**Background**

A systems integrator is fitting a carton line at a customer's packing hall. Two carton lanes run side by side, and each carton needs one pre-printed label on top. The integrator wants a twin-head pneumatic tamp label applicator on its own stand, which presses labels on instead of blowing them. The integrator supplies the conveyors, the fence and the start signals. We expect to build 30 machines a year, each set up for its site.

**Goals**

- Labels 80 x 45 mm, on 90 mm liner at 48 mm pitch; rolls on 76 mm cores, up to 280 mm across and 5 kg.
- 20 labels a minute in each lane, placed within 1.5 mm and pressed on with at least 100 N.
- Roll centre no higher than 1400 mm over the floor.
- Drives and electrics reachable from behind, without re-aligning the machine.
- Works cost below EUR 9,000, and special tooling below EUR 1,500 in all.

**Constraints**

- Lane centres are 150 mm apart; cartons are up to 130 mm wide, with tops 725 to 730 mm over the floor.
- The two labelling points are 520 mm apart along the lanes, adjustable by 20 mm either way.
- Space 950 mm wide and 1300 mm deep, including what reaches over the lanes. Mass below 110 kg without rolls.
- No floor bolts. A 200 N push at 1 m height must not tip it.
- 230 V, 200 W; shop air at 5 bar.
- A stop at either work place stops both lanes, cuts the drives and vents the air (EN ISO 13850).
- Dry hall, 5 to 40 °C, paper dust, wiped with a damp cloth.

We are a small machine builder with milling, turning, sheet-metal work, welding and assembly. Local suppliers offer casting, plastic and rubber moulding, extrusion, laser cutting, printing, springs, coating and circuit boards.

## Design

## What the lanes ask for

Twenty labels a minute allow 3 s a cycle. I size for these cases:

- A 20 mm bore tamp cylinder stalled on a carton: π/4 × 20² × 0.5 MPa = 157 N.
- A 5 kg roll on an overhung spindle.
- A 200 N push at 1 m, or 200 N m on the feet.

## Two heads, staggered by their arms

| Choice | Taken | Rejected, and why |
|---|---|---|
| Lanes | One head per lane | One travelling head: 520 mm at 250 mm/s takes 2.1 s each way, 4.2 s per pair before any pressing |
| 150 mm stagger | Left arm 150 mm longer | 150 mm more slide stroke: rod deflection grows (244/94)³, or 17 times, to 1.3 mm |
| Tamp bore | 20 mm, 157 N | 16 mm: 101 N before friction |
| Stand | 45 mm aluminium slot profile, about 2.6 kg/m | Welded 45 x 45 x 3 steel tube, about 4.0 kg/m, with no slots for setting the heads |
| Housings | Folded sheet | Moulded shells: the moulds alone exceed the tooling limit |

The heads are largely mirror images, so most pieces serve both. The web runs on each outer side, where rolls are changed, and the drives sit inside. Each head slides 30 mm in and 10 mm out on the rails. Two 19.05 mm bars on the left head enter 20 mm sleeves on the right one. They overlap by 37 mm as set, and by 17 mm with both heads fully out.

## Getting the pad past the air jets

A label leaves the peel edge and six 1 mm jets lift it against the pad. The jet tube therefore lies under the pad, and the pad must move forward before it descends. The 55 mm stroke leaves about 3 mm between the tube and the elbows on the pad's back. At 50 mm they would collide.

The slide has two 16 mm hardened rods, 120 mm apart, in long ball bushes. With the pad trimmed fully outward, 157 N acts 120 mm beside the rods. Each rod takes 157 N sideways and 79 N upward, or 176 N together. At full stroke that acts 94 mm from the block: 16.5 N m, 41 MPa and 0.07 mm of deflection.

A 25 mm cylinder gives 245 N out and 206 N back, for about 40 N needed. The tamp pulls up with 132 N against about 7 N of pad weight. Exhaust throttles set 250 and 300 mm/s.

On the left arm twist governs, not strength. The load acts up to 91 mm beside the 12 mm plate, so 14 N m twists it by about 0.003 rad. That moves the lowered pad 0.8 mm sideways. An 8 mm plate would twist 3.4 times as far and miss the 1.5 mm limit.

Ten 9 mm foam mouths hold the label. Sealed at 0.6 bar of suction they hold 636 mm² × 0.06 MPa = 38 N, ample for 5 g.

## Starting the web without starting the roll

A full 5 kg roll acts at its rim like 2.7 kg. Reaching 0.33 m/s in 20 ms would need 45 N. A dancer between roll and peel edge avoids this: its 110 mm arm swings 40° and stores about 2 × 75 = 150 mm, three labels.

I allow 25 N of liner pull on the 40 mm drive roller, which is 0.5 N m. The rewind clutch adds 0.3 × 32/52 = 0.18 N m. The stepper gives about 0.6 N m running, too little directly, so a 2:1 toothed belt raises it to 1.2 N m. Drive, rewind and pivot shafts each run in two 6002 bearings.

The nip spring pulls 63 N at a 15.8 mm lever. The roller's lever is 31 mm, so it presses with about 32 N.

The rewind offers 147 mm of travel on a bare core for each 126 mm fed, and a felt clutch slips the difference. If the liner is 40 % of the stock's thickness, a full roll winds to about 187 mm; the disc is 200 mm.

## Materials and processes at 30 machines a year

| Pieces | Material | Process and what it asks |
|---|---|---|
| Rails, posts, ties, skids | 6063-T6 | Stock profile, sawn, drilled, tapped |
| Side plates, arms, carriages, pads | 6061-T6 | Milled from plate or bar; bores in one set-up |
| Covers, hoods, peel plates, guide strips | 304 | Laser and brake; one bend radius per housing sheet |
| Consoles | 5052-H32 | Laser and brake |
| Shafts, spindles, cross bars | 303 | Turned, keeping bar diameters where possible |
| Idler tubes, sleeves, bearing housings | 6061-T6 | Turned |
| Drive sleeves | Nitrile | Moulded on the shaft, then turned true |
| Reel hubs | Acetal | Turned; they slip on steel stems |
| Gaskets, foam, felts | NBR, foam, felt | Cut from sheet |
| Springs | 304 wire | Coiled |

Cylinders, bushes, bearings, valves, motors, supplies and sensors are bought. The control board is our own.

## Air, leads and the stop

Two 6 mm tubes, one 8 mm vacuum tube and a switch lead rise in a free loop to each tamp unit, so no joint bends sharply. Both stop buttons lie in one two-channel circuit to a safety relay. It cuts the stepper drivers, the valve coils and the dump valve. The 5/3 valves then vent both ends of each cylinder. Throttles have no air to hold back on the first stroke afterwards, so each cylinder valve has a 0.7 mm supply restrictor.

## Building it and getting back in

The stand is screwed together first. Each side plate then receives bearings, drives, electrics, rollers and reels, followed by the finished arm and the cover. The heads are set on the rails and clamped. Tubes and web go in next, and the hoods last.

Inner wall, top and rear slope form one hood. Two screws and the link plugs release it. It lifts 20 mm and draws out rearward with both heads in place.

## Check against the brief

| Target | Verdict |
|---|---|
| Label, liner, core | Met once the pad is trimmed to the label's middle: the suction pattern spans 73 x 25 mm, the collars guide 90.6 mm and the hub measures 75.5 mm |
| Roll 280 mm, 5 kg | Met: 27 mm to the nearest guide collar; 49 N × 66 mm puts 4 MPa on the spindle's stem |
| Roll centre 1400 mm | Met: 1208 mm |
| 20 labels a minute | To be tested: strokes 1.1 s at the set speeds, perhaps 1.6 s with the supply restrictors, and feed 0.17 s, plus valve delays and dwell |
| 100 N | To be tested: the cylinder gives 157 N less friction, but on a 725 mm carton its stroke ends with the foam pressed in by only 4 mm, so the foam must be firm enough to pass on 100 N there |
| Placement 1.5 mm | To be tested; arm twist takes up to 0.8 mm and the slide rods about 0.25 mm while their feet stay closed |
| Carton tops 725 to 730 mm | Pad met: it reaches 721 mm. Hose open: the lowest hangs free at about 739 mm, so the left arm needs a clip for it |
| Lanes 150 mm, points 520 ± 20 mm | Met: arms differ by 150 mm; the heads' travel covers 482 to 562 mm |
| Space 950 x 1300 mm | Met: 825 mm with heads out; about 1130 mm with slack leads |
| 110 kg | To be weighed: estimated at 80 kg, while adding up the pieces gives about 91 kg |
| 200 N push | Sideways met at 80 kg: 785 N × 0.327 m = 257 N m. Forward and back to be tested; the centre of mass must lie 55 to 345 mm behind the housing fronts |
| 200 W | To be tested; the supplies can deliver 216 W, so the loads must be added up first |
| Stop | Circuit provided; to be tested |
| Access from behind | Met: without the hoods, 350 mm lie open between the side plates above the rear walls, and no head moves |
| Cost and tooling | Not costed; stock profile, folded sheet and mirrored heads serve it, but parts, work and the sleeve mould must be priced before release |
| Dry hall, 5 to 40 °C, dust, damp cloth | Not shown: the housings' stainless steel bears wiping, but the air slots still lack dust filters, and heat at 40 °C is to be tested |

Weak spots that are still open:

- The slide rods' feet carry 16.5 N m. An M6 screw at 6 kN keeps about 13 N m closed, so the joint opens at full load; M8 screws or deeper seats must be worked out.
- After a stop a pad sinks under its own weight, onto a carton or the jet tube. A rod lock must hold it, or the integrator must agree; neither is settled.
- Each corner plate holds its side rail by one screw, so racking needs a test, and a second screw if it gives.
- All air slots sit low in the housings, so the inside temperature needs a test, with slots near the top if it is too high.

design.py (build123d, millimetres) builds the pieces and their assembly, and ends with product, the parts list, where each made piece names the folder of its shop programs. Its other words: bodies: what moves as one, the first standing still; joins: how the copies of a body hold; joints: a tree, each at 0 in the pose drawn; stops: copies that meet at the end of a range; couples: gears, screws, belts and cables; springs: their two ends; cables: drawn only; order: each copy with the way it comes from, and how far; show: about six seconds of the product at work; bends: pressed aside as the other moves; yearly: how many are made in a year; spec: the ratings, loads, sizes and flows of such a product; drives: what moves each axis; tools: tool points with their payload. Part 1 of 5:

FILE: design.py
import math
from functools import cache

from build123d import *


# A head is laid out as the right one: x outward from the machine's middle, y back from the housing's front, h over the deck.
RIGHT, LEFT = SIDES = 1, -1
FRONT, REAR = ENDS = 1, -1
OUT, IN, AFT, FORE, UP, DOWN = (1, 0, 0), (-1, 0, 0), (0, 1, 0), (0, -1, 0), (0, 0, 1), (0, 0, -1)
BASE, TOP = (Align.CENTER, Align.CENTER, Align.MIN), (Align.CENTER, Align.CENTER, Align.MAX)


def toward(point, length, angle):
    """The point that lies a length away at an angle."""
    return point[0] + length * math.cos(math.radians(angle)), point[1] + length * math.sin(math.radians(angle))


def grid(centre, dx, dy):
    """The four corners of a hole pattern."""
    return [(centre[0] + i * dx / 2, centre[1] + j * dy / 2) for i in (-1, 1) for j in (-1, 1)]


def circle_of(centre, d, count, first=0):
    return [toward(centre, d / 2, first + k * 360 / count) for k in range(count)]


# ISO metric threads and fasteners
PITCH = {3: 0.5, 4: 0.7, 5: 0.8, 6: 1, 8: 1.25, 10: 1.5, 12: 1.75, 22: 1.5}
TAP_DRILL = {3: 2.5, 4: 3.3, 5: 4.2, 6: 5, 8: 6.8, 10: 8.5, 22: 20.5}
CLEAR = {3: 3.4, 4: 4.5, 5: 5.5, 6: 6.6, 8: 9, 10: 11}
CAP_HEAD = {3: (5.5, 2.5), 4: (7, 3), 5: (8.5, 4), 6: (10, 5), 8: (13, 6), 10: (16, 8)}  # head, key
BUTTON_HEAD = {3: (5.7, 1.65, 2), 4: (7.6, 2.2, 2.5), 8: (14, 4.4, 5)}  # head, height, key
NUT = {4: (7, 3.2), 8: (13, 6.8), 10: (16, 8.4), 12: (18, 10.8)}  # across flats, height
WASHER = {3: (3.2, 7, 0.5), 4: (4.3, 9, 0.8), 6: (6.4, 12, 1.6), 8: (8.4, 16, 1.6), 12: (13, 24, 2.5), 14: (15, 28, 2.5)}
G18_D, G18_PITCH, G18_DRILL, PORT_DEEP = 9.73, 0.907, 8.8, 7.5  # ISO 228 G1/8 air port
LEAD = 0.5  # lead-in chamfer of seats and shaft ends

# Stand
DECK = 700  # height of the decks over the floor
PROFILE, PROFILE_R, PROFILE_CORE = 45, 3, 8.5
GROOVE_MOUTH, GROOVE_LIP, GROOVE_W, GROOVE_DEEP, GROOVE_FLOOR = 8.2, 4.5, 20, 12.2, 16  # slot 8 groove
PROFILE_WALL = 2.2
RAIL_L, RAIL_Y, RAIL_SINK = 700, 19.5, 17
POST_L, POST_X = 565, (RAIL_L - PROFILE) / 2
TIE_L, TIE_Z = RAIL_L - 2 * PROFILE, 72  # lower ties, over the post's foot
POST_HOLES = [(OUT, TIE_Z), (IN, TIE_Z)]  # sunk from both sides, so that one post fits each corner
SKID_Y, SKID_L, SKID_END = 200, 840, 20  # the skids carry the front feet out under the arms
FRAME_THREAD = 26
CORNER_T = 4.76
CORNER_OUTLINE = [(-20, 20), (-20, -48), (20, -48), (80, -20), (80, 20)]
CORNER_HOLES, CORNER_R = [(0, 0), (0, -30), (60, 0)], 4
FOOT_D, FOOT_H, FOOT_STUD = 50, 18, 50
SERVICE_X, SERVICE_HOLES = -220, 150  # air service unit behind the rear rail

# Housing
HOUSING_X, HOUSING_H, HOUSING_TOP = 47, 360, 440
HOUSING_L, HOUSING_REAR = 580, 220  # sloping rear
PLATE_X, PLATE_T = 175, 12
FACE_X = PLATE_X + PLATE_T  # the web side of the side plate
SIDE_RAIL_L = HOUSING_L - 2 * RAIL_Y - PROFILE
SKIN, SKIN_R, SKIN_GAP = 1.52, 1.6, 0.2
COVER_OUTLINE = [(0, 0), (HOUSING_L, 0), (HOUSING_L, HOUSING_REAR), (HOUSING_TOP, HOUSING_H), (0, HOUSING_H)]
PLATE_OUTLINE = [(min(y, HOUSING_L - SKIN), min(h, HOUSING_H - SKIN)) for y, h in COVER_OUTLINE]
FLOOR_WALL, REAR_WALL, SLOPE_WALL, TOP_WALL, FRONT_WALL = WALLS = range(5)
COVER_WALLS, HOOD_WALLS = (REAR_WALL, FLOOR_WALL, FRONT_WALL), (SLOPE_WALL, TOP_WALL)
TAB_W, TOP_TABS, REAR_TABS, TAB_THREAD = 20, (30, 400), (40, 180), 11
WINDOW_X, WINDOW_H = 127, (228, 350)  # right housing: the slide cylinder reaches in here
SLIT_X, SLIT_H, SLIT_EYE_X, SLIT_EYE = 169, (262, 338), 172, 20  # left housing: way for the switch leads
VENT, VENT_PITCH, VENT_X = (60, 4), 10, 108
RETURN_H, RETURN_W, RETURN_RELIEF, RETURN_SCREWS = (60, 210), 38, 2, [(30, 80), (30, 190)]  # the front wall's flange on the side plate
HOOD_RIM, HOOD_SILL, HOOD_GAP, HOOD_LIFT = 20, 50, 0.4, 20  # inner wall, top and slope come off as one hood, with both heads in place
TONGUE_W, TONGUE_FLAT, TONGUE_LAP, TONGUE_LIP = 50, 24, 6, (20, 10)  # the lip's angle and length
COVER_TONGUES, HOOD_TONGUES = (150, 430), (80, 500)
HANDLE, HANDLE_D, HANDLE_R, HANDLE_X, HANDLE_AT = (96, 35), 10, 12, 108, 80  # down the slope from its top
GUARD_X, GUARD_H, GUARD_T, GUARD_NOTCH = 93, (222, 355), 3.04, 29  # shuts the window behind the front wall
GUARD_EYE, GROMMET_HOLE = (150, 330), 10  # too small for a finger
DECK_X, DECK_SIZE, DECK_T, DECK_R = 50, (295, 122), 12, 5
DECK_SCREWS_Y, DECK_THREAD = (75, 105), 16
FLOOR_SCREW = (75, 105)  # holds the cover on each deck
RAIL_CLAMP_X, RAIL_CLAMP, RAIL_CLAMP_HOLES, RAIL_CLAMP_HOLE = 115, (38, 120, 18), 96, 8  # under the deck; the wide holes let it close on its rail
HEAD_IN, HEAD_OUT = 30, 10  # travel of a head along the rails
RAIL_CLAMP_Y = RAIL_Y + (PROFILE + RAIL_CLAMP[2]) / 2
BAR_D, BAR_L, BARS, BAR_THREAD, BAR_LEAD = 19.05, 265, [(31, 25), (300, 25)], 20, 3
SLEEVE_D, SLEEVE_L, SLEEVE_BORE, SLEEVE_DEEP = 25.4, 122, 20, 98
PILOT_D, PILOT = 12, (11.96, 4)  # bars and roller shafts are centred in reamed holes
HEAVY_WASHER = (8.4, 21, 4)  # DIN 7349: it bridges the reamed hole under the screw's head

# Arm and transfer slide
ARM_T, ARM_FRONT, ARM_REAR = 12, {RIGHT: -45, LEFT: -195}, 110
ARM_X = FACE_X + ARM_T  # outer face
ARM_TOP, ARM_BEAM, ARM_FOOT, ARM_LEG, ARM_R = 331, 100, 77, 62, 7
ARM_WINDOW, ARM_WINDOW_Y, ARM_WINDOW_R = (130, 50), -70, 20
ARM_MID = ARM_TOP - ARM_BEAM / 2
CLAMP_Y, CLAMP, CLAMP_HOLES, CLAMP_PLAY = 62.5, (75, 120, 24), (40, 68), 0.2
SLIDE_H, SLIDE_STROKE, STOP_SCREW_L = 250, 55, 80
ROD_X, ROD_D, ROD_PITCH, ROD_L, ROD_THREAD = 164, 16, 120, 165, 20
BLOCK_W, BLOCK_H, BLOCK_T, BLOCK_BEVEL, BLOCK_SEAT = 48, 162, 25, 8, 6
BLOCK_SCREWS, BLOCK_THREAD = (-58, -34, 34, 58), 13.3
CARRIAGE_X, CARRIAGE_H, CARRIAGE_L, CARRIAGE_BEVEL, CARRIAGE_GAP = (139, 184), 180, 70, 5, 2
CARRIAGE_SLOT_Y, CARRIAGE_SLOT, CARRIAGE_SINK = 9.5, 72, (104, 12.5, 8)  # sets the pad's height
BUSH_D, BUSH_L, BUSH_PROUD, BUSH_SCREW_Y = 28, 70, 2, 45
END_BAR, END_SEAT, END_SINK = (27, 144, 20), 4, (11, 6.5)
RAM_X, RAM_BARREL, RAM_CAP_D, RAM_CAP, RAM_L, RAM_STROKE = 158, 26.5, 30, 19, 135, 75
RAM_PORT, RAM_SWITCHES = 10, (48, 102)
RAM_NOSE, RAM_REACH, RAM_TIP, RAM_PITCH = 22, 28, 22, 1.25  # ISO 6432 size 25: nose M22 x 1.5, rod end M10 x 1.25
RAM_THREAD, RAM_DRILL, RAM_SINK = 26, 8.8, (11, 3)  # in the carriage
SLOTTED, SLOTTED_H, SLOTTED_SCREWS, SLOTTED_THREAD, SLOTTED_BEVEL = (130, 100, 15), 258, 40, 15, 0.8
TRIM_X, TRIM_SLOT, TRIM_SET = 273, 70, {RIGHT: 4, LEFT: -2}

# Tamp unit
TAMP_W, TAMP_T, TAMP_FRONT, TAMP_BACK_W = 83, 33, 20, 60
TAMP_H, TAMP_L, TAMP_STROKE = 178, 138, 100
TAMP_AXIS, TAMP_SCREWS, TAMP_THREAD = 16, (42, 52), 10.5
GUIDE_D, GUIDE_PITCH, GUIDE_L = 8, 46, 184
TAMP_PORTS = [(-13, 120), (13, 22)]  # on the back
TAMP_GROOVE, WING_GROOVE, ROD_FOOT = 5, 35, (10, 3)
TOOL_PLATE, TOOL_HOLES = (58, 28, 8), 24
TOOL_SEAT = TOOL_PLATE[0] + 0.2
PAD_W, PAD_D, PAD_H, PAD_NECK, PAD_LEDGE, PAD_SEAT = 104, 50, 34, 87, 11, 3
CHAMBER, CHAMBER_R = (80, 36, 5), 6
PAD_PORTS, PAD_PORT_Z, PAD_DUCT, PAD_DUCT_Y = 56, 19, 5, 8
PAD_SINK, PAD_SCREWS, PAD_SCREW_SINK = (9.5, 13), (95, 40), (6.2, 2)
GASKET_T, GASKET_SET, FACE_T, FOAM_T = 1, 0.85, 5, 12  # the face screws squeeze the gasket by 15 %
SEAL_RING = (5.2, 9, 1)
SUCTION_PITCH, SUCTION_GRID, SUCTION_D, FOAM_HOLE = 16, (5, 2), 2, 9  # the label covers every hole
PAD_BASE = TAMP_H - TOOL_PLATE[2] + PAD_SEAT - PAD_H
PAD_FACE = PAD_BASE - GASKET_SET - FACE_T - FOAM_T
Y_H, Y_BACK, Y_OUT, Y_LEGS = 390, 60, {RIGHT: 25, LEFT: 0}, 14

# Peel plate and assist tube; y counts from the arm's front
PEEL_H, PEEL_T, PEEL_R, PEEL_W, PEEL_FLANGE = 117, 4.76, 4.76, 144, 32
PEEL_EDGE, PEEL_FRONT, PEEL_BACK, PEEL_TONGUE = -12, 2, 60, 13
PEEL_LAND, PEEL_ANGLE = 0.6, 20
PEEL_NOSE = 0.3  # the polished radius that the liner slides round
PEEL_SCREWS, PEEL_SCREW_Z = (14, 46), 22
STRIP_X, STRIP_Y, STRIP_W, STRIP_T, STRIP_R = 76, 45, 136, 0.76, 1.5
STRIP_FLAT, STRIP_LIP, STRIP_HOLES, STRIP_HOLE_Y, STRIP_HOLE = 15, (35, 24), 120, -8, 5.4
BRAKE_FELT, BRAKE_SLEEVE = (108, 14, 3), (3.2, 5, 15)  # the strip is the web's brake: it rides on two sleeves
FELT_H, BRAKE_TOP = PEEL_H + 0.24, PEEL_H + BRAKE_SLEEVE[2]  # the felt lies on the web
BRAKE_D, BRAKE_WIRE, BRAKE_L = 6.8, 0.6, BRAKE_TOP - FELT_H - BRAKE_FELT[2] - STRIP_T  # two springs press it down with 9 N
JET_X, JET_Y, JET_H, JET_D, JET_L, JET_THREAD = 176, -40, 87, 9.525, 120, 9.5
JETS, JET_HOLE = [68 + 8 * k for k in range(6)], 1
HOLDER, HOLDER_NOSE, HOLDER_SCREW = (40, 15, 17), 8, 23
STRAP_L, STRAP_T, STRAP_NOSE, STRAP_SCREWS, STRAP_THREAD = 66, 6.35, 9, (12, 32), 13

# Web path: places (y, h) on the side plate
WEB_X, WEB_W, WEB_T, LABEL_PITCH = 226, 90, 0.2, 48  # the whole width runs under the pad
ROLLER_D, ROLLER_BORE, ROLLER_L = 28.575, 22.225, 145  # 1 1/8 inch tube
SHAFT_D, SHAFT_SHOULDER, SHAFT_NECK, SHAFT_THREAD = 15, 17.5, 3, 20
IDLER_FOOT, SHAFT_FOOT, SHAFT_KEY = 22.225, 2.5, (6, 6)  # 7/8 inch bar; a hexagon key holds the shaft against its screw
IDLER_BEARING, MAIN_BEARING = (15, 24, 5, 17.9), (15, 32, 9, 20.4)  # 6802 and 6002: bore, outside, width, inner ring
IDLER_SEAT, MAIN_SEAT = IDLER_BEARING[1] - 0.01, MAIN_BEARING[1] - 0.02  # M7 and N7
CLIP_Z, CLIP_GROOVE, CLIP_SLOT = 145, 14.3, 1.1  # DIN 471 groove
IDLERS = [(160, 340), (160, 284), (160, 228), (60, 160)]
COLLAR_D, COLLAR_W, COLLAR_BORE, EDGE_PLAY = 38, 8, 28.7, 0.3
INNER_EDGE, OUTER_EDGE = WEB_X - EDGE_PLAY - COLLAR_W, WEB_X + WEB_W + EDGE_PLAY
COLLARS = [(0, OUTER_EDGE), (1, INNER_EDGE), (1, OUTER_EDGE), (3, INNER_EDGE), (3, OUTER_EDGE)]  # idler and x
DRIVE, DRIVE_D, RUBBER_X, RUBBER_L, DRIVE_END = (215, 90), 40, 216, 110, 332

# Nip and dancer: each arm swings in two ball bearings
SWING_X, SWING_T, SWING_W, PIVOT_SEAT = 210, 10, 28, 15  # x of the outer face
NIP_ARM, NIP_TAIL, NIP_SPREAD, NIP_REACH, NIP_BEARING = 40, 40, 70, 67, -55
NIP_PIVOT = toward(DRIVE, NIP_REACH, NIP_BEARING)
NIP_ANGLE = NIP_BEARING + 180 + math.degrees(math.acos((NIP_REACH ** 2 + NIP_ARM ** 2 - (DRIVE_D + ROLLER_D) ** 2 / 4) / (2 * NIP_REACH * NIP_ARM)))
NIP_DEAD, NIP_LIFT, NIP_ANCHOR = 40, 55, 55  # past its dead centre the spring holds the nip open on a stop pin
NIP = toward(NIP_PIVOT, NIP_ARM, NIP_ANGLE)
NIP_SHAFT_L, DOWEL_AT, DOWEL = 192.5, 11, (4, 12)
DANCER_PIVOT, DANCER_ARM, DANCER_POST, DANCER_SPAN = (300, 210), 110, 60, 71
DANCER_ANGLE, DANCER_SWING = 112, 40  # its loop stores three labels between roll and peel edge, at 1 to 11 N
DANCER = toward(DANCER_PIVOT, DANCER_ARM, DANCER_ANGLE)
SWINGS = [(NIP_PIVOT, NIP_ANGLE), (DANCER_PIVOT, DANCER_ANGLE)]  # pivot and arm's direction
SPRING_X, SPRING_D, NIP_WIRE, DANCER_WIRE, PIN_D, STOP_PIN_L = SWING_X + 7.5, 12, 1.8, 1.4, 8, 35
TAILS = [toward(NIP_PIVOT, NIP_TAIL, NIP_ANGLE + NIP_SPREAD), toward(DANCER_PIVOT, DANCER_POST, DANCER_ANGLE)]
ANCHORS = [toward(NIP_PIVOT, -NIP_ANCHOR, NIP_ANGLE + NIP_SPREAD + NIP_DEAD), toward(TAILS[1], DANCER_SPAN, DANCER_ANGLE + DANCER_SWING / 2 - 90)]
STOP_PINS = [toward(toward(pivot, reach, angle), (SWING_W + PIN_D) / 2, angle + side) for pivot, reach, angle, side in (
    (NIP_PIVOT, 26, NIP_ANGLE + NIP_SPREAD + NIP_LIFT, 90), (DANCER_PIVOT, 45, DANCER_ANGLE, -90), (DANCER_PIVOT, 65, DANCER_ANGLE + DANCER_SWING, 90))]
LEVER_Z, LEVER_ANGLE, LEVER_D, LEVER_BORE, LEVER_TAIL, LEVER_L, LEVER_STUD, BALL_D = 180, 162, 9.525, 9.6, 8, 116, 8, 16

# Sensors on the web
WEB_SLOPE = math.degrees(math.atan2(IDLERS[2][1] - IDLERS[3][1], IDLERS[2][0] - IDLERS[3][0]))
FORK = toward(toward(IDLERS[3], 34, WEB_SLOPE), ROLLER_D / 2, WEB_SLOPE - 90)  # where the web passes the gap sensor
FORK_X, FORK_LUG, FORK_POST_D, FORK_POST_L, FORK_THREAD = 291, 22, 15.875, 144, 18
FORK_POST = toward(FORK, FORK_LUG, WEB_SLOPE - 90)
FORK_CABLE, EYE, EYE_SCREWS = (132, 138), (124, 318), 18

# Reels
REEL, REEL_DISC, ROLL_D = (240, 508), 316, 220
REEL_LEAN, REEL_ARM_W, REEL_SCREWS = 15, 40, (185, 225)
REEL_TOP = 105  # the arm goes on up to the console
REWIND, REWIND_DISC, LINER_D = (400, 180), 200, 100
DISC_T, DISC_SCREWS, CORE_D = 3.04, 60, 76.2  # 3 inch label core, 76.2 to 77
FLANGE_D, FLANGE_T, FELT_T, STEM_D, STEM_L, STUD_L = 34, 6, 3, 19.85, 92, 51  # slip clutch
HUB_D, HUB_L, HUB_BOSS, HUB_RECESS, HUB_THREAD = 75.5, 104, (44, 17), (30, 30), 12
HUB_BORE, LEAF_GROOVE, LEAF_FLOOR, LEAF_Z, LEAF_SCREW = 20, 20.4, 30, 103, 8
LEAF_W, LEAF_T, LEAF_R, LEAF_FOOT, LEAF_BENDS = 20, 0.91, 4, 15, [(7, 47.5), (-25, 9)]
LEAF_FREE = 5  # two leaves, each bent so many degrees further, press on the core with 28 N
KEEPER, THUMB_SCREW = (76.2, 88.9, 18), (16, 3.5, 12)  # the ring keeps the roll on its hub
HUB_X = ARM_X + FLANGE_T + FELT_T
HUB_END = HUB_X + HUB_BOSS[1] + HUB_L
CLUTCH_D, CLUTCH_WIRE, CLUTCH_L = 21, 1.8, HUB_RECESS[1] - WASHER[14][2]

# Drive
CARTRIDGE_X, CARTRIDGE_D, CARTRIDGE_L, CARTRIDGE_BORE = 186, 42, 56, 28
CARTRIDGE_FLANGE, CARTRIDGE_SCREWS, JOURNAL_SHOULDER = (66, 6), 54, 19
SHEAVE_X, SHEAVE_L, SHEAVE_HUB, SHEAVE_SCREW, SHEAVE_GROOVE = CARTRIDGE_X - CARTRIDGE_L, 18, 34, 6, 14
SHEAVES, CORD_D = (32, 52), 4
BELT_PITCH, BELT_W, BELT_TEETH, BELT_SPAN, TEETH = 3, 9, 100, 104.6, (20, 40)
PULLEY_X, PULLEY_HUB, PULLEY_FACE, PULLEY_RIM, TIP_D, TIP_L = 108, 7.5, 10.3, 1.2, 10, 23
MOTOR = toward(DRIVE, BELT_SPAN, 90)
MOTOR_SIDE, MOTOR_L, MOTOR_HOLES, MOTOR_PILOT = 56.4, 56, 47.14, 38.1  # NEMA 23 flange
MOTOR_PLATE, MOTOR_PLATE_R, MOTOR_POSTS, MOTOR_POST_L, MOTOR_SLOT = (76, 96, 6), 5, (50, 78), 60, 11
MOTOR_X = PLATE_X - MOTOR_POST_L

# Controls on the side plate
ISLAND, ISLAND_SIZE, ISLAND_HOLES, VALVE_PITCH, VALVE_H = (228, 314), (100, 56, 20), (88, 40), 18, 22
EJECTOR, EJECTOR_SIZE, EJECTOR_HOLES, EJECTOR_PORTS = (228, 262), (84, 18, 30), 74, 54
DRIVER, DRIVER_SIZE, DRIVER_HOLES = (114, 82), (118, 75, 34), 110
SUPPLY, SUPPLY_SIZE, SUPPLY_HOLES, SUPPLY_PITCH = (514, 90), (129, 97, 30), (105, 77), 9.5
BOARD, BOARD_SIZE, BOARD_HOLES, BOARD_LIFT = (370, 312), (120, 80, 1.6), (110, 70), 10
BOARD_PLUGS = {"power": (-40, 30), "valves": (-18, 30), "driver": (2, 30), "beacon": (18, 30), "panel": (34, 30),
               **{name: (-42 + 14 * k, -30) for k, name in enumerate(("tamp", "slide back", "slide out", "gap", "web end", "vacuum", "start"))}}
PLUG_PITCH, POWER_PITCH = 2.5, 3.96  # JST XH and VH
RELAY, RELAY_SIZES = (392, 70), {RIGHT: (124, 22.5, 86), LEFT: (80, 22.5, 46)}  # the right head's safety relay, the left head's terminals
RELAY_TERMINALS = ["driver", "stop", "valves", "plus", "link", "minus", "dump"]
DIN_RAIL, DIN_SCREWS, DIN_HOOK, DIN_LATCH = (35, 50, 7.5), 36, 2, 0.8  # EN 60715 top-hat rail
COVER_EARTH = (140, 204)  # x, h on the rear wall
EARTH, LOCK_WASHER, LUG_T, LUG_REACH, LUG_BARREL = (520, 185), (4.3, 8, 0.5), 0.8, 7.5, 8

# On the cover
ELBOWS = {RIGHT: [(105, 337, 0), (72, 337, 28), (72, 303, 192), (105, 303, 230)],  # x, h, the tube's angle from upright, outward
          LEFT: [(105, 337, -5), (72, 337, 5), (105, 303, 155), (72, 303, 155), (72, 266, 145)]}
VACUUM_ELBOW, VACUUM_LEAN = (105, 266), {RIGHT: 12, LEFT: -15}
BULKHEAD_D, BULKHEAD_L, BULKHEAD_AXIS = 14, 16, {6: 18, 8: 30}
ELBOW_HEX, ELBOW_AXIS, ELBOW_REACH, RELEASE = 5, 15, 22, 2.5
THROTTLE_AXIS, THROTTLE_REACH = 10, 29
REGULATOR, REGULATOR_W, REGULATOR_Y, REGULATOR_SCREWS, REGULATOR_SCREW_Z = (89, 148), 40, -30, 40, 56
GAUGE_Z, GAUGE_Y, GAUGE_D, NEEDLE = -9, -85, 40, {RIGHT: 135, LEFT: 25}
BEACON, BEACON_D, BEACON_BASE, BEACON_SCREWS = (105, 382), 72, 55, 44
RISER, TAMP_RISER, BUNDLES = {RIGHT: (103, -24, 415), LEFT: (92, -24, 415)}, (5, 35, 400), (16.5, 12)  # where the tubes are tied; the ties are pulled tight
DROP, DROP_LEAN = {RIGHT: (58, -17, 205), LEFT: (116, -18, 208)}, {RIGHT: 184, LEFT: 157}
COIL_R, COIL_ANGLE = 21, {RIGHT: 180, LEFT: 330}  # spare length of the tamp switch's lead
ARCH_RISE, VACUUM_RISE = {RIGHT: (45, 45), LEFT: (95, 75)}, {RIGHT: (72, 72), LEFT: (62, 90)}  # how far a loop stands upright at its two ends
BEND = 3.4  # a laid lead bends by so many of its diameters
AIR_INLET, MAINS_INLET, START_SOCKET = (80, 80), (85, 175), (130, 120)  # x, h on the rear wall
INLET_CUT, PANEL_CUT, STOP_HOLE = (27.5, 47.5), (68, 68), 22.3  # IEC C14 module, DIN 43700 panel, 22 mm button
LINK_SOCKETS = {RIGHT: [(130, 80), (130, 160)], LEFT: [(130, 160)]}  # stop circuit from head to head; the right head's second is the dump valve's
HOOD_EARTH, PLUG_L = (140, 150), 36  # x, and down the slope
SPARE_X, SPARE_Y, SPARE_H, SPARE_RISE, SPARE_GAP = (58, 166), (470, 560), 206, 2, 6  # service loop of the hood's earth and beacon leads

# Console: stop button and operator panel face the work place, over each housing's front
CONSOLE_ROOT, CONSOLE_ARM_L, CONSOLE_SCREWS, CONSOLE_THREAD = toward(REEL, REEL_TOP, REEL_LEAN + 90), 145, 22, 13
CONSOLE, BACK_T, BACK_Z, BACK_SCREWS, BACK_THREAD = (150, 94, 70), 6.35, 61.5, 100, 8
STOP_AT, PANEL_AT, PANEL_LEAD = 44, -26, -36  # over its middle
CONSOLE_CABLES = [(345, 258), (325, 252)]  # where its two leads pass the side plate


def turned(point, centre, angle):
    """A point swung about a centre."""
    dy, dh = point[0] - centre[0], point[1] - centre[1]
    return toward(centre, math.hypot(dy, dh), math.degrees(math.atan2(dh, dy)) + angle)


def from_end(end, y):
    return y if end == FRONT else HOUSING_L - y


def on_slope(distance):
    return toward((HOUSING_TOP, HOUSING_H), distance, -45)


def pair(centre, pitch, angle=0):
    return [toward(centre, k * pitch / 2, angle) for k in (-1, 1)]


# Holes of the side plate, by size
CLAMP_SCREWS = grid((CLAMP_Y, ARM_MID), *CLAMP_HOLES)
REEL_ARM_SCREWS = [toward(REEL, length, REEL_LEAN - 90) for length in REEL_SCREWS]
CARTRIDGES = [DRIVE, REWIND, NIP_PIVOT, DANCER_PIVOT]
CARTRIDGE_HOLES = [p for centre in CARTRIDGES for p in circle_of(centre, CARTRIDGE_SCREWS, 3, 90)]
MOTOR_POST_HOLES = grid(MOTOR, *MOTOR_POSTS[::-1])
SUPPLY_SCREWS = grid(SUPPLY, *SUPPLY_HOLES[::-1])
PLATE_DRILLED = {CLEAR[8]: [FORK_POST, FORK_CABLE] + CONSOLE_CABLES, CLEAR[4]: pair(EYE, EYE_SCREWS, 90) + [EYE], CLEAR[3]: SUPPLY_SCREWS}
PLATE_REAMED = {PILOT_D: IDLERS + BARS, PIN_D: ANCHORS + STOP_PINS}
PLATE_TAPPED = {8: CLAMP_SCREWS + REEL_ARM_SCREWS, 6: MOTOR_POST_HOLES, 5: CARTRIDGE_HOLES, 3: grid(BOARD, *BOARD_HOLES),
                4: grid(ISLAND, *ISLAND_HOLES) + pair(EJECTOR, EJECTOR_HOLES) + pair(DRIVER, DRIVER_HOLES) + pair(RELAY, DIN_SCREWS, 90) + RETURN_SCREWS + [EARTH]}
PLATE_EDGE_HOLES = ([((from_end(end, y), 0, 0), FORE, 6, DECK_THREAD) for end in ENDS for y in DECK_SCREWS_Y]
                    + [((y, HOUSING_H - SKIN, 0), AFT, 4, TAB_THREAD) for y in TOP_TABS] + [((HOUSING_L - SKIN, h, 0), OUT, 4, TAB_THREAD) for h in REAR_TABS])


# Features that many pieces share

def facing(point, normal):
    return Plane(point, z_dir=normal).location


def sink(d, depth):
    Cylinder(d / 2, depth, align=TOP, mode=Mode.SUBTRACT)


def drill_depth(d, thread):
    return thread + 2 * PITCH[d]


def tapped(d, thread):
    """A blind tapped hole at each active location."""
    sink(d, thread)
    sink(TAP_DRILL[d], drill_depth(d, thread))


def holes(points, d):
    with Locations(*points):
        Hole(d / 2)


def round_edges(part, d, z=None):
    """The circular edges of one diameter, at one height if that is given."""
    return [e for e in part.edges().filter_by(GeomType.CIRCLE) if abs(2 * e.radius - d) < 1e-4 and (z is None or abs(e.arc_center.Z - z) < 1e-4)]


def stepped(steps, start=0):
    """Half the section of a turned piece, from its diameters and their lengths."""
    points, z = [(0, start)], start
    for d, length in steps:
        points += [(d / 2, z), (d / 2, z + length)]
        z += length
    with BuildSketch(Plane.XZ) as section:
        Polygon(*points, (0, z), align=None)
    return section.sketch


def outline(corners):
    """A flat shape from its corners (x, y) or (x, y, radius)."""
    with BuildSketch() as shape:
        Polygon(*[c[:2] for c in corners], align=None)
        for radius in {c[2] for c in corners if len(c) > 2}:
            fillet([v for v in shape.vertices() if any(c[2:] == (radius,) and math.dist(c[:2], (v.X, v.Y)) < 1e-6 for c in corners)], radius)
    return Sketch([Face(shape.face().outer_wire()) if shape.face().normal_at().Z > 0 else -shape.face()])


def rectangle(x0, x1, y0, y1, *radius):
    return [(x0, y0, *radius), (x1, y0, *radius), (x1, y1, *radius), (x0, y1, *radius)]


def centred(w, h, *radius):
    return rectangle(-w / 2, w / 2, -h / 2, h / 2, *radius)


def hexagon(across, z, height, mode=Mode.ADD):
    with BuildSketch(mode=Mode.PRIVATE) as section:
        RegularPolygon(across / 2, 6, major_radius=False)
    extrude(section.sketch.moved(Pos(0, 0, z)), amount=height, mode=mode)


def ring(bore, d, length):
    with BuildPart() as part:
        Cylinder(d / 2, length, align=BASE)
        Hole(bore / 2)
    return part.part


def bent_strip(width, thickness, radius, foot, *bends):
    """A strip whose foot lies along -y from the origin; each bend is an angle upward and the leg after it."""
    with BuildPart() as strip:
        with BuildLine(Plane.YZ) as middle:
            leg = Line((-foot, thickness / 2), (0, thickness / 2))
            for angle, length in bends:
                arc = JernArc(leg @ 1, leg % 1, radius + thickness / 2, angle)
                leg = Line(arc @ 1, arc @ 1 + arc % 1 * length)
        with BuildSketch(Plane((0, -foot, thickness / 2), OUT, AFT)):
            Rectangle(width, thickness)
        sweep(path=middle.wire())
    return strip.part


# Stand

def profile_section():
    """The corners of the T-slot profile, and of its four corner voids."""
    half, floor = PROFILE / 2, PROFILE / 2 - GROOVE_DEEP
    flank = [(GROOVE_MOUTH / 2, half, 0.6), (GROOVE_MOUTH / 2, half - GROOVE_LIP, 0.6), (GROOVE_W / 2, half - GROOVE_LIP, 0.6),
             (GROOVE_W / 2, floor + (GROOVE_W - GROOVE_FLOOR) / 2, 0.6), (GROOVE_FLOOR / 2, floor, 0.6)]
    side = [(half, half, PROFILE_R)] + flank + [(-u, v, r) for u, v, r in flank[::-1]]
    void = rectangle(GROOVE_W / 2 + PROFILE_WALL, half - PROFILE_WALL, GROOVE_W / 2 + PROFILE_WALL, half - PROFILE_WALL, 1)
    quarters = lambda corners: [[(*(round(c, 3) for c in turned((u, v), (0, 0), a)), r) for u, v, r in corners] for a in (0, 90, 180, 270)]
    return sum(quarters(side), []), quarters(void)


@cache
def profile_sketch():
    rim, voids = profile_section()
    with BuildSketch() as section:
        add(outline(rim))
        for void in voids:
            add(outline(void), mode=Mode.SUBTRACT)
        Circle(PROFILE_CORE / 2, mode=Mode.SUBTRACT)
    return section.sketch


def tapped_profile(length):
    with BuildPart() as bar:
        extrude(profile_sketch(), amount=length)
        with Locations(facing((0, 0, 0), DOWN), (0, 0, length)):
            sink(10, FRAME_THREAD)
    return bar.part


def make_cross_rail():
    with BuildPart() as rail:
        extrude(profile_sketch(), amount=RAIL_L / 2, both=True)
        with Locations(*[facing((0, PROFILE / 2, z), AFT) for z in (-POST_X, POST_X)]):
            CounterBoreHole(CLEAR[10] / 2, RAIL_SINK / 2, GROOVE_DEEP)
    return rail.part


def make_post():
    with BuildPart() as post:
        add(tapped_profile(POST_L))
        with Locations(*[facing(Vector(normal) * PROFILE / 2 + (0, 0, z), normal) for normal, z in POST_HOLES]):
            CounterBoreHole(CLEAR[10] / 2, RAIL_SINK / 2, GROOVE_DEEP)
    return post.part


SKID_POSTS = [(0, PROFILE / 2, from_end(end, RAIL_Y) - SKID_Y) for end in ENDS]
SKID_FEET = [(0, PROFILE / 2, k * (SKID_L / 2 - SKID_END)) for k in (-1, 1)]


def make_skid():
    with BuildPart() as skid:
        extrude(profile_sketch(), amount=SKID_L / 2, both=True)
        with Locations(*[facing(p, AFT) for p in SKID_POSTS]):
            CounterBoreHole(CLEAR[10] / 2, RAIL_SINK / 2, GROOVE_DEEP)
        with Locations(*[facing(p, AFT) for p in SKID_FEET]):
            sink(CLEAR[10], GROOVE_DEEP)
            sink(10, PROFILE - GROOVE_DEEP)
    return skid.part


def make_side_rail():
    return tapped_profile(SIDE_RAIL_L)


def make_cross_tie():
    return tapped_profile(TIE_L)


def make_corner_plate():
    with BuildPart() as plate:
        extrude(outline([(*p, CORNER_R) for p in CORNER_OUTLINE]), amount=CORNER_T / 2, both=True)
        holes(CORNER_HOLES, CLEAR[8])
    return plate.part


# Housing

DECK_OUTLINE = rectangle(DECK_X, DECK_X + DECK_SIZE[0], 0, DECK_SIZE[1], DECK_R)
DECK_DRILLED = [(PLATE_X + PLATE_T / 2, y) for y in DECK_SCREWS_Y]
DECK_TAPPED = pair((RAIL_CLAMP_X, RAIL_CLAMP_Y), RAIL_CLAMP_HOLES)
RAIL_SLOT_X, RAIL_SLOT_L = (RAIL_CLAMP[0] - PROFILE) / 2, HEAD_IN + HEAD_OUT + 8


def make_deck():
    with BuildPart() as deck:
        extrude(outline(DECK_OUTLINE), amount=DECK_T / 2, both=True)
        holes(DECK_DRILLED, CLEAR[6])
        holes(DECK_TAPPED, 6)
        holes([FLOOR_SCREW], 4)
    return deck.part


def make_rail_clamp():
    with BuildPart() as clamp:
        with BuildSketch():
            Rectangle(*RAIL_CLAMP[:2])
            with Locations((RAIL_SLOT_X, 0)):
                SlotOverall(RAIL_SLOT_L, CLEAR[8], rotation=90, mode=Mode.SUBTRACT)
        extrude(amount=RAIL_CLAMP[2])
        holes([facing((0, y, RAIL_CLAMP[2] / 2), OUT) for _, y in pair((0, 0), RAIL_CLAMP_HOLES, 90)], RAIL_CLAMP_HOLE)
    return clamp.part


def make_side_plate():
    with BuildPart() as plate:
        extrude(outline(PLATE_OUTLINE), amount=PLATE_T / 2, both=True)
        for d, points in [*PLATE_DRILLED.items(), *PLATE_REAMED.items(), *PLATE_TAPPED.items(), (CARTRIDGE_D, CARTRIDGES)]:
            holes(points, d)
        for point, normal, d, thread in PLATE_EDGE_HOLES:
            with Locations(facing(point, normal)):
                tapped(d, thread)
    return plate.part


def cover_fold(wall):
    """Where a wall leaves the housing's inner wall: the fold's start, its direction and its length."""
    def corner(k):
        before, here, after = (Vector(COVER_OUTLINE[(k + i) % len(WALLS)]) for i in (-1, 0, 1))
        u, v = (before - here).normalized(), (after - here).normalized()
        return here + (u + v) * ((SKIN + SKIN_R) / math.sin(math.radians(u.get_angle(v))))
    a, b = corner(wall), corner(wall + 1)
    return a, (b - a).normalized(), (b - a).length


def cover_wall(s, wall):
    """One wall of a housing with its cut-outs: x along its fold, y from the inner wall toward the side plate."""
    start, way, length = cover_fold(wall)
    spot = lambda x, y, h: ((Vector(y, h) - start).dot(way), x - HOUSING_X)
    lap, butt, mitre = SKIN + SKIN_R, SKIN_R - SKIN_GAP, SKIN_R * math.tan(math.radians(22.5)) - SKIN_GAP / 2
    before, after = [(butt, butt), (lap, mitre), (mitre, mitre), (mitre, butt), (lap, lap)][wall]
    depth = PLATE_X - HOUSING_X - SKIN_GAP
    tabs = {TOP_WALL: [(y, HOUSING_H) for y in TOP_TABS], REAR_WALL: [(HOUSING_L, h) for h in REAR_TABS]}.get(wall, [])
    rounds, squares, vents = [], [], []
    if wall == FRONT_WALL:
        rounds += [(spot(x, 0, h), BULKHEAD_D + 0.3) for x, h, *_ in ELBOWS[s] + [VACUUM_ELBOW]]
        rounds += [(spot(x, 0, REGULATOR[1] + REGULATOR_SCREW_Z), CLEAR[4]) for x, _ in pair(REGULATOR, REGULATOR_SCREWS)]
        x, (low, high) = (WINDOW_X, WINDOW_H) if s == RIGHT else (SLIT_X, SLIT_H)
        squares += [(spot(PLATE_X, 0, (low + high) / 2), (high - low, 2 * (PLATE_X - x)))]
        squares += [(spot(PLATE_X, 0, sum(RETURN_H) / 2), (RETURN_H[1] - RETURN_H[0] + 2 * RETURN_RELIEF, 2 * lap))]
        rounds += [(spot(SLIT_EYE_X, 0, high), SLIT_EYE)] * (s == LEFT)
    elif wall == TOP_WALL:
        rounds += [(spot(x, y, HOUSING_H), CLEAR[4]) for x, y in pair(BEACON, BEACON_SCREWS, 90)] + [(spot(*BEACON, HOUSING_H), 10)]
    elif wall == SLOPE_WALL:
        rounds += [(spot(x, *on_slope(down)), CLEAR[4]) for x, down in pair((HANDLE_X, HANDLE_AT), HANDLE[0], 90) + [HOOD_EARTH]]
    elif wall == REAR_WALL:
        rounds += [(spot(AIR_INLET[0], HOUSING_L, AIR_INLET[1]), BULKHEAD_D + 0.3)] + [(spot(x, HOUSING_L, h), 16.3) for x, h in [START_SOCKET] + LINK_SOCKETS[s]]
        rounds += [(spot(COVER_EARTH[0], HOUSING_L, COVER_EARTH[1]), CLEAR[4])]
        squares += [(spot(MAINS_INLET[0], HOUSING_L, MAINS_INLET[1]), INLET_CUT[::-1])]
        vents += [spot(VENT_X, HOUSING_L, 20 + k * VENT_PITCH) for k in range(4)]
    else:
        rounds += [(spot(FLOOR_SCREW[0], from_end(end, FLOOR_SCREW[1]), 0), CLEAR[4] + 0.5) for end in ENDS]
        vents += [spot(VENT_X, 340 + k * VENT_PITCH, 0) for k in range(10)]
    with BuildSketch() as sheet:
        Polygon(*rectangle(-before, length + after, SKIN + SKIN_R, depth), align=None)
        for y, h in tabs:
            with Locations(spot(PLATE_X, y, h)):
                RectangleRounded(TAB_W, 2 * PLATE_T, 2)
            rounds += [(spot(PLATE_X + PLATE_T / 2, y, h), CLEAR[4])]
        for centre, d in rounds:
            with Locations(centre):
                Circle(d / 2, mode=Mode.SUBTRACT)
        for centre, size in squares:
            with Locations(centre):
                RectangleRounded(*size, 1, mode=Mode.SUBTRACT)
        for centre in vents:
            with Locations(centre):
                SlotOverall(*VENT, rotation=90, mode=Mode.SUBTRACT)
    return sheet.sketch


def fold_span(wall):
    """The stretch of a wall's fold that is bent; the hood's walls reach on over the cover's rim."""
    start, way, length = cover_fold(wall)
    if wall in COVER_WALLS:
        return 0, length
    return tuple(min(max((from_end(end, HOOD_RIM + HOOD_GAP) - start.X) / way.X, 0), length) for end in (REAR, FRONT))


def hood_opening(gap):
    return outline(rectangle(HOOD_RIM + gap, HOUSING_L - HOOD_RIM - gap, HOOD_SILL + gap, 2 * HOUSING_H, 4))


def cover_base():
    """The sill and the two rims of the inner wall."""
    with BuildSketch() as base:
        Polygon(*[cover_fold(wall)[0] for wall in WALLS], align=None)
        add(outline(rectangle(SKIN + SKIN_R, HOOD_RIM, HOOD_SILL, HOUSING_H)))
        add(hood_opening(0), mode=Mode.SUBTRACT)
        with Locations(*BARS):
            Circle(BAR_D / 2 + 1, mode=Mode.SUBTRACT)
    return base.sketch


def hood_base():
    with BuildSketch() as base:
        Polygon(*[cover_fold(wall)[0] for wall in WALLS], align=None)
        add(hood_opening(HOOD_GAP), mode=Mode.INTERSECT)
    return base.sketch


def fold_section(radius, thickness):
    """A right-angled fold that starts at the origin, runs along x and turns up along y."""
    with BuildSketch() as fold:
        with Locations((0, radius + thickness)):
            Circle(radius + thickness)
            Circle(radius, mode=Mode.SUBTRACT)
        Rectangle(radius + thickness, radius + thickness, align=Align.MIN, mode=Mode.INTERSECT)
    return fold.sketch


def folded(s, base, walls):
    with BuildPart() as sheet:
        extrude(base, amount=SKIN)
        for wall in walls:
            (start, way, _), (first, last) = cover_fold(wall), fold_span(wall)
            normal = way.cross(Vector(UP))
            extrude(Plane(start + way * first, normal, -way) * fold_section(SKIN_R, SKIN), amount=last - first, dir=way)
            extrude(Plane(start + normal * SKIN_R, way, normal) * cover_wall(s, wall), amount=SKIN, dir=normal)
    return sheet.part


RETURN_Z = PLATE_X - HOUSING_X - SKIN - SKIN_R  # where the flange's fold begins


def return_flange():
    with BuildSketch() as flange:
        add(outline(rectangle(SKIN + SKIN_R, RETURN_W, *RETURN_H)))
        with Locations(*RETURN_SCREWS):
            Circle(CLEAR[4] / 2, mode=Mode.SUBTRACT)
    return flange.sketch


def folded_cover(s):
    with BuildPart() as cover:
        add(folded(s, cover_base(), COVER_WALLS))
        extrude(Plane((0, RETURN_H[0], RETURN_Z), UP, AFT) * fold_section(SKIN_R, SKIN), amount=RETURN_H[1] - RETURN_H[0], dir=AFT)
        extrude(return_flange().moved(Pos(0, 0, RETURN_Z + SKIN_R)), amount=SKIN, dir=UP)
        if s == LEFT:
            mirror(about=Plane.XY, mode=Mode.REPLACE)
    return cover.part


def make_right_cover():
    return folded_cover(RIGHT)


def make_left_cover():
    return folded_cover(LEFT)


def folded_hood(s):
    with BuildPart() as hood:
        add(folded(s, hood_base(), HOOD_WALLS))
        if s == LEFT:
            mirror(about=Plane.XY, mode=Mode.REPLACE)
    return hood.part


def make_right_hood():
    return folded_hood(RIGHT)


def make_left_hood():
    return folded_hood(LEFT)


def make_hood_tongue():
    """Two on the sill and two on the hood keep their walls flush; the lip leads the other wall in."""
    return bent_strip(TONGUE_W, SKIN, SKIN_R, TONGUE_FLAT, TONGUE_LIP)


GUARD_CLAMPS = [(x, h) for x, h, *_ in ELBOWS[RIGHT] + [VACUUM_ELBOW] if x > GUARD_X]


def make_window_guard():
    """The nuts of three panel elbows hold it; its notch slips over the slide cylinder."""
    with BuildPart() as guard:
        with BuildSketch():
            add(outline(rectangle(GUARD_X, PLATE_X - 2 * SKIN_GAP, *GUARD_H, 2)))
            SlotCenterPoint((PLATE_X, SLIDE_H), (RAM_X, SLIDE_H), GUARD_NOTCH, mode=Mode.SUBTRACT)
        extrude(amount=GUARD_T)
        holes(GUARD_CLAMPS, BULKHEAD_D + 0.3)
        holes([GUARD_EYE], GROMMET_HOLE)
    return guard.part


def make_cross_bar():
    with BuildPart() as bar:
        revolve(stepped([PILOT, (BAR_D, BAR_L)], -PILOT[1]))
        chamfer(round_edges(bar, BAR_D, BAR_L), BAR_LEAD)
        chamfer(round_edges(bar, PILOT[0], -PILOT[1]), LEAD)
        with Locations(facing((0, 0, -PILOT[1]), DOWN)):
            tapped(8, BAR_THREAD)
    return bar.part


def make_bar_sleeve():
    with BuildPart() as sleeve:
        revolve(stepped([PILOT, (SLEEVE_D, SLEEVE_L)], -PILOT[1]))
        with Locations((0, 0, SLEEVE_L)):
            sink(SLEEVE_BORE, SLEEVE_DEEP)
        chamfer(sleeve.edges().group_by(Axis.Z)[-1] + round_edges(sleeve, PILOT[0], -PILOT[1]), LEAD)
        with Locations(facing((0, 0, -PILOT[1]), DOWN)):
            tapped(8, BAR_THREAD)
    return sleeve.part


# Console: x up, z from its face to the rear

CONSOLE_FLAT = [side - 2 * (SKIN + SKIN_R) for side in CONSOLE[:2]]
BACK_SIZE = [side - 2 * (SKIN + SKIN_GAP) for side in CONSOLE[:2]]
BACK_EDGE_HOLES = grid((0, 0), BACK_SCREWS, BACK_SIZE[1])

BACK_GROMMETS = [(STOP_AT, 0), (PANEL_LEAD, 0)]
ROOT_HOLES = pair((0, 0), CONSOLE_SCREWS, REEL_LEAN + 90)


def console_face():
    with BuildSketch() as face:
        Rectangle(*CONSOLE_FLAT)
        with Locations((STOP_AT, 0)):
            Circle(STOP_HOLE / 2, mode=Mode.SUBTRACT)
        with Locations((PANEL_AT, 0)):
            RectangleRounded(*PANEL_CUT, 1, mode=Mode.SUBTRACT)
    return face.sketch


def console_walls():
    """For each wall, the start, direction and length of its fold, and its flat shape; the sides lap the top and the bottom."""
    corners, walls = [Vector(c) for c in centred(*CONSOLE_FLAT)], []
    for k, (a, b) in enumerate(zip(corners, corners[1:] + corners[:1])):
        length, over = (b - a).length, SKIN_R - SKIN_GAP if k % 2 else SKIN + SKIN_R
        with BuildSketch() as sheet:
            Polygon(*rectangle(-over, length + over, SKIN + SKIN_R, CONSOLE[2]), align=None)
            if k % 2 == 0:
                with Locations(*pair((length / 2, BACK_Z + BACK_T / 2), BACK_SCREWS)):
                    Circle(CLEAR[3] / 2, mode=Mode.SUBTRACT)
        walls.append((a, (b - a).normalized(), length, sheet.sketch))
    return walls


def make_console():
    with BuildPart() as box:
        extrude(console_face(), amount=SKIN)
        for start, way, length, wall in console_walls():
            normal = way.cross(Vector(UP))
            extrude(Plane(start, normal, -way) * fold_section(SKIN_R, SKIN), amount=length, dir=way)
            extrude(Plane(start + normal * SKIN_R, way, normal) * wall, amount=SKIN, dir=normal)
    return box.part


def make_console_back():
    with BuildPart() as back:
        extrude(outline(centred(*BACK_SIZE, 2)), amount=BACK_T)
        holes(pair((0, 0), CONSOLE_SCREWS), CLEAR[6])
        holes(BACK_GROMMETS, GROMMET_HOLE)
        with Locations(*[facing((x, y, BACK_T / 2), (0, y, 0)) for x, y in BACK_EDGE_HOLES]):
            tapped(3, BACK_THREAD)
    return back.part


def console_arm_outline():
    with BuildSketch() as shape:
        Circle(REEL_ARM_W / 2)
        Rectangle(CONSOLE_ARM_L, REEL_ARM_W, align=(Align.MAX, Align.CENTER))
    return shape.sketch


def make_console_arm():
    with BuildPart() as bar:
        extrude(console_arm_outline(), amount=ARM_T / 2, both=True)
        holes(ROOT_HOLES, CLEAR[6])
        with Locations(*[facing((*p, 0), IN) for p in pair((-CONSOLE_ARM_L, 0), CONSOLE_SCREWS, 90)]):
            tapped(6, CONSOLE_THREAD)
    return bar.part


# Arm and transfer slide

def arm_outline(s):
    front, under = ARM_FRONT[s], ARM_TOP - ARM_BEAM
    return [(front, ARM_FOOT), (front + ARM_LEG, ARM_FOOT), (front + ARM_LEG, under, ARM_R), (ARM_REAR, under), (ARM_REAR, ARM_TOP), (front, ARM_TOP)]


def arm_holes(s):
    """The M8 clearance holes, the M5 threads for the peel plate, and the M5 threads in the foot."""
    front = ARM_FRONT[s]
    return (CLAMP_SCREWS + [(front + BLOCK_T / 2, SLIDE_H + h) for h in BLOCK_SCREWS],
            [(front + y, PEEL_H + PEEL_SCREW_Z) for y in PEEL_SCREWS], [(front + y, ARM_FOOT, 0) for y in STRAP_SCREWS])


ARM_WINDOW_OUTLINE = [(y + ARM_WINDOW_Y, h + ARM_MID, r) for y, h, r in centred(*ARM_WINDOW, ARM_WINDOW_R)]


def arm(s):
    drilled, peel, foot = arm_holes(s)
    with BuildPart() as plate:
        extrude(outline(arm_outline(s)), amount=ARM_T / 2, both=True)
        if s == LEFT:
            extrude(outline(ARM_WINDOW_OUTLINE), amount=ARM_T, both=True, mode=Mode.SUBTRACT)
        holes(drilled, CLEAR[8])
        holes(peel, 5)
        with Locations(*[facing(p, FORE) for p in foot]):
            tapped(5, STRAP_THREAD)
    return plate.part


def make_right_arm():
    return arm(RIGHT)


def make_left_arm():
    return arm(LEFT)


def make_arm_clamp():
    with BuildPart() as clamp:
        with Locations((0, 0, CLAMP_PLAY)):
            Box(CLAMP[0], CLAMP[1], CLAMP[2] - CLAMP_PLAY, align=BASE)
        Box(CLAMP[0], ARM_BEAM + CLAMP_PLAY, ARM_T, align=BASE, mode=Mode.SUBTRACT)
        holes(grid((0, 0), *CLAMP_HOLES), CLEAR[8])
    return clamp.part


RODS = pair((0, 0), ROD_PITCH, 90)
BLOCK_OUT, BLOCK_IN = FACE_X - ROD_X, FACE_X - ROD_X - BLOCK_W
BLOCK_OUTLINE = [(BLOCK_OUT, -BLOCK_H / 2), (BLOCK_OUT, BLOCK_H / 2), (BLOCK_IN + BLOCK_BEVEL, BLOCK_H / 2), (BLOCK_IN, BLOCK_H / 2 - BLOCK_BEVEL),
                 (BLOCK_IN, BLOCK_BEVEL - BLOCK_H / 2), (BLOCK_IN + BLOCK_BEVEL, -BLOCK_H / 2)]
CARRIAGE_IN, CARRIAGE_OUT = (x - ROD_X for x in CARRIAGE_X)
ROD_SEAT = ROD_D + 0.02


def make_cylinder_block():
    with BuildPart() as block:
        extrude(outline(BLOCK_OUTLINE), amount=BLOCK_T)
        holes(RODS, CLEAR[6])
        holes([(RAM_X - ROD_X, 0)], 22)
        with Locations(*[facing((*p, 0), DOWN) for p in RODS]):
            sink(ROD_SEAT, BLOCK_SEAT)
        chamfer(round_edges(block, ROD_SEAT, 0), LEAD)
        with Locations(*[facing((BLOCK_OUT, y, BLOCK_T / 2), OUT) for y in BLOCK_SCREWS]):
            tapped(8, BLOCK_THREAD)
    return block.part


def make_carriage():
    with BuildPart() as carriage:
        extrude(outline(rectangle(CARRIAGE_IN, CARRIAGE_OUT, -CARRIAGE_H / 2, CARRIAGE_H / 2)), amount=CARRIAGE_L)
        chamfer(carriage.edges().filter_by(Axis.Z).group_by(Axis.X)[0], CARRIAGE_BEVEL)
        holes(RODS, BUSH_D)
        chamfer(round_edges(carriage, BUSH_D), LEAD)
        inner_face = Plane((CARRIAGE_IN, 0, CARRIAGE_SLOT_Y), AFT, OUT)
        with BuildSketch(inner_face):
            SlotOverall(*CARRIAGE_SINK[:2])
        extrude(amount=CARRIAGE_SINK[2], mode=Mode.SUBTRACT)
        with BuildSketch(inner_face):
            SlotOverall(CARRIAGE_SLOT, CLEAR[6])
        extrude(amount=CARRIAGE_OUT - CARRIAGE_IN, mode=Mode.SUBTRACT)
        with Locations(*[facing((0, k * CARRIAGE_H / 2, BUSH_SCREW_Y), (0, k, 0)) for k in (-1, 1)]):
            sink(5, (CARRIAGE_H - ROD_PITCH) / 2)
        with Locations((RAM_X - ROD_X, 0, CARRIAGE_L)):
            sink(*RAM_SINK)
            sink(10, RAM_THREAD)
            sink(RAM_DRILL, drill_depth(10, RAM_THREAD))
    return carriage.part


def make_end_bar():
    with BuildPart() as bar:
        Box(*END_BAR, align=BASE)
        with Locations(*[facing((*p, 0), DOWN) for p in RODS]):
            CounterBoreHole(CLEAR[6] / 2, END_SINK[0] / 2, END_SINK[1])
        with Locations(*[(*p, END_BAR[2]) for p in RODS]):
            sink(ROD_SEAT, END_SEAT)
        chamfer(round_edges(bar, ROD_SEAT, END_BAR[2]), LEAD)
        holes([(0, 0)], 8)
    return bar.part


TRIM_SLOTS = pair((TRIM_X - CARRIAGE_X[1], 0), TAMP_SCREWS[1], 90)
SLOTTED_HOLES = [(0, y, SLOTTED[2] / 2) for _, y in pair((0, 0), SLOTTED_SCREWS, 90)]


def make_slotted_plate():
    with BuildPart() as plate:
        with BuildSketch():
            Rectangle(*SLOTTED[:2], align=(Align.MIN, Align.CENTER))
            with Locations(*TRIM_SLOTS):
                SlotOverall(TRIM_SLOT, CLEAR[6], mode=Mode.SUBTRACT)
        extrude(amount=SLOTTED[2])
        chamfer([edge for face in plate.faces().filter_by(Axis.Z) for edge in face.outer_wire().edges()], SLOTTED_BEVEL)
        with Locations(*[facing(p, IN) for p in SLOTTED_HOLES]):
            tapped(6, SLOTTED_THREAD)
    return plate.part


# Pad

PAD_CORNERS = grid((0, 0), *PAD_SCREWS)
SUCTION = [(SUCTION_PITCH * (i - (SUCTION_GRID[0] - 1) / 2), SUCTION_PITCH * (j - (SUCTION_GRID[1] - 1) / 2)) for i in range(SUCTION_GRID[0]) for j in range(SUCTION_GRID[1])]
PAD_MOUTHS = [(x, PAD_D / 2, PAD_PORT_Z) for x, _ in pair((0, 0), PAD_PORTS)]
PAD_DUCTS = pair((0, PAD_DUCT_Y), PAD_PORTS)
PAD_PORT_DEEP, PAD_DUCT_DEEP = PAD_D / 2 - PAD_DUCT_Y + 4, PAD_PORT_Z


def make_pad_body():
    with BuildPart() as pad:
        Box(PAD_W, PAD_D, PAD_LEDGE, align=BASE)
        Box(PAD_NECK, PAD_D, PAD_H, align=BASE)
        with Locations((0, 0, PAD_H)):
            Box(TOOL_SEAT, PAD_D, PAD_SEAT, align=TOP, mode=Mode.SUBTRACT)
        extrude(outline(centred(*CHAMBER[:2], CHAMBER_R)), amount=CHAMBER[2], mode=Mode.SUBTRACT)
        with Locations(*[facing((*p, 0), DOWN) for p in pair((0, 0), TOOL_HOLES)]):
            CounterBoreHole(CLEAR[5] / 2, PAD_SINK[0] / 2, PAD_SINK[1])
        holes(PAD_CORNERS, CLEAR[3])
        with Locations(*[(*p, PAD_LEDGE) for p in PAD_CORNERS]):
            sink(*PAD_SCREW_SINK)
        with Locations(*[facing(p, AFT) for p in PAD_MOUTHS]):
            sink(G18_D, PORT_DEEP)
            sink(G18_DRILL, PAD_PORT_DEEP)
        with Locations(*[facing((*p, 0), DOWN) for p in PAD_DUCTS]):
            sink(PAD_DUCT, PAD_DUCT_DEEP)
    return pad.part


def make_pad_gasket():
    with BuildPart() as gasket:
        Box(PAD_W, PAD_D, GASKET_T, align=BASE)
        extrude(outline(centred(*CHAMBER[:2], CHAMBER_R)), amount=GASKET_T, mode=Mode.SUBTRACT)
        holes(PAD_CORNERS, CLEAR[3])
    return gasket.part


def make_face_plate():
    with BuildPart() as plate:
        Box(PAD_W, PAD_D, FACE_T, align=BASE)
        holes(PAD_CORNERS, 3)
        holes(SUCTION, SUCTION_D)
    return plate.part


def make_pad_foam():
    with BuildPart() as foam:
        extrude(outline(centred(PAD_W, PAD_D, 1)), amount=FOAM_T)
        holes(SUCTION, FOAM_HOLE)
    return foam.part


# Peel plate and assist tube

PEEL_FOLD = PEEL_R + PEEL_T
PEEL_OUTLINE = [(PEEL_FOLD, PEEL_FRONT), (PEEL_TONGUE, PEEL_FRONT), (PEEL_TONGUE, PEEL_EDGE), (PEEL_W, PEEL_EDGE), (PEEL_W, PEEL_BACK, 2), (PEEL_FOLD, PEEL_BACK)]
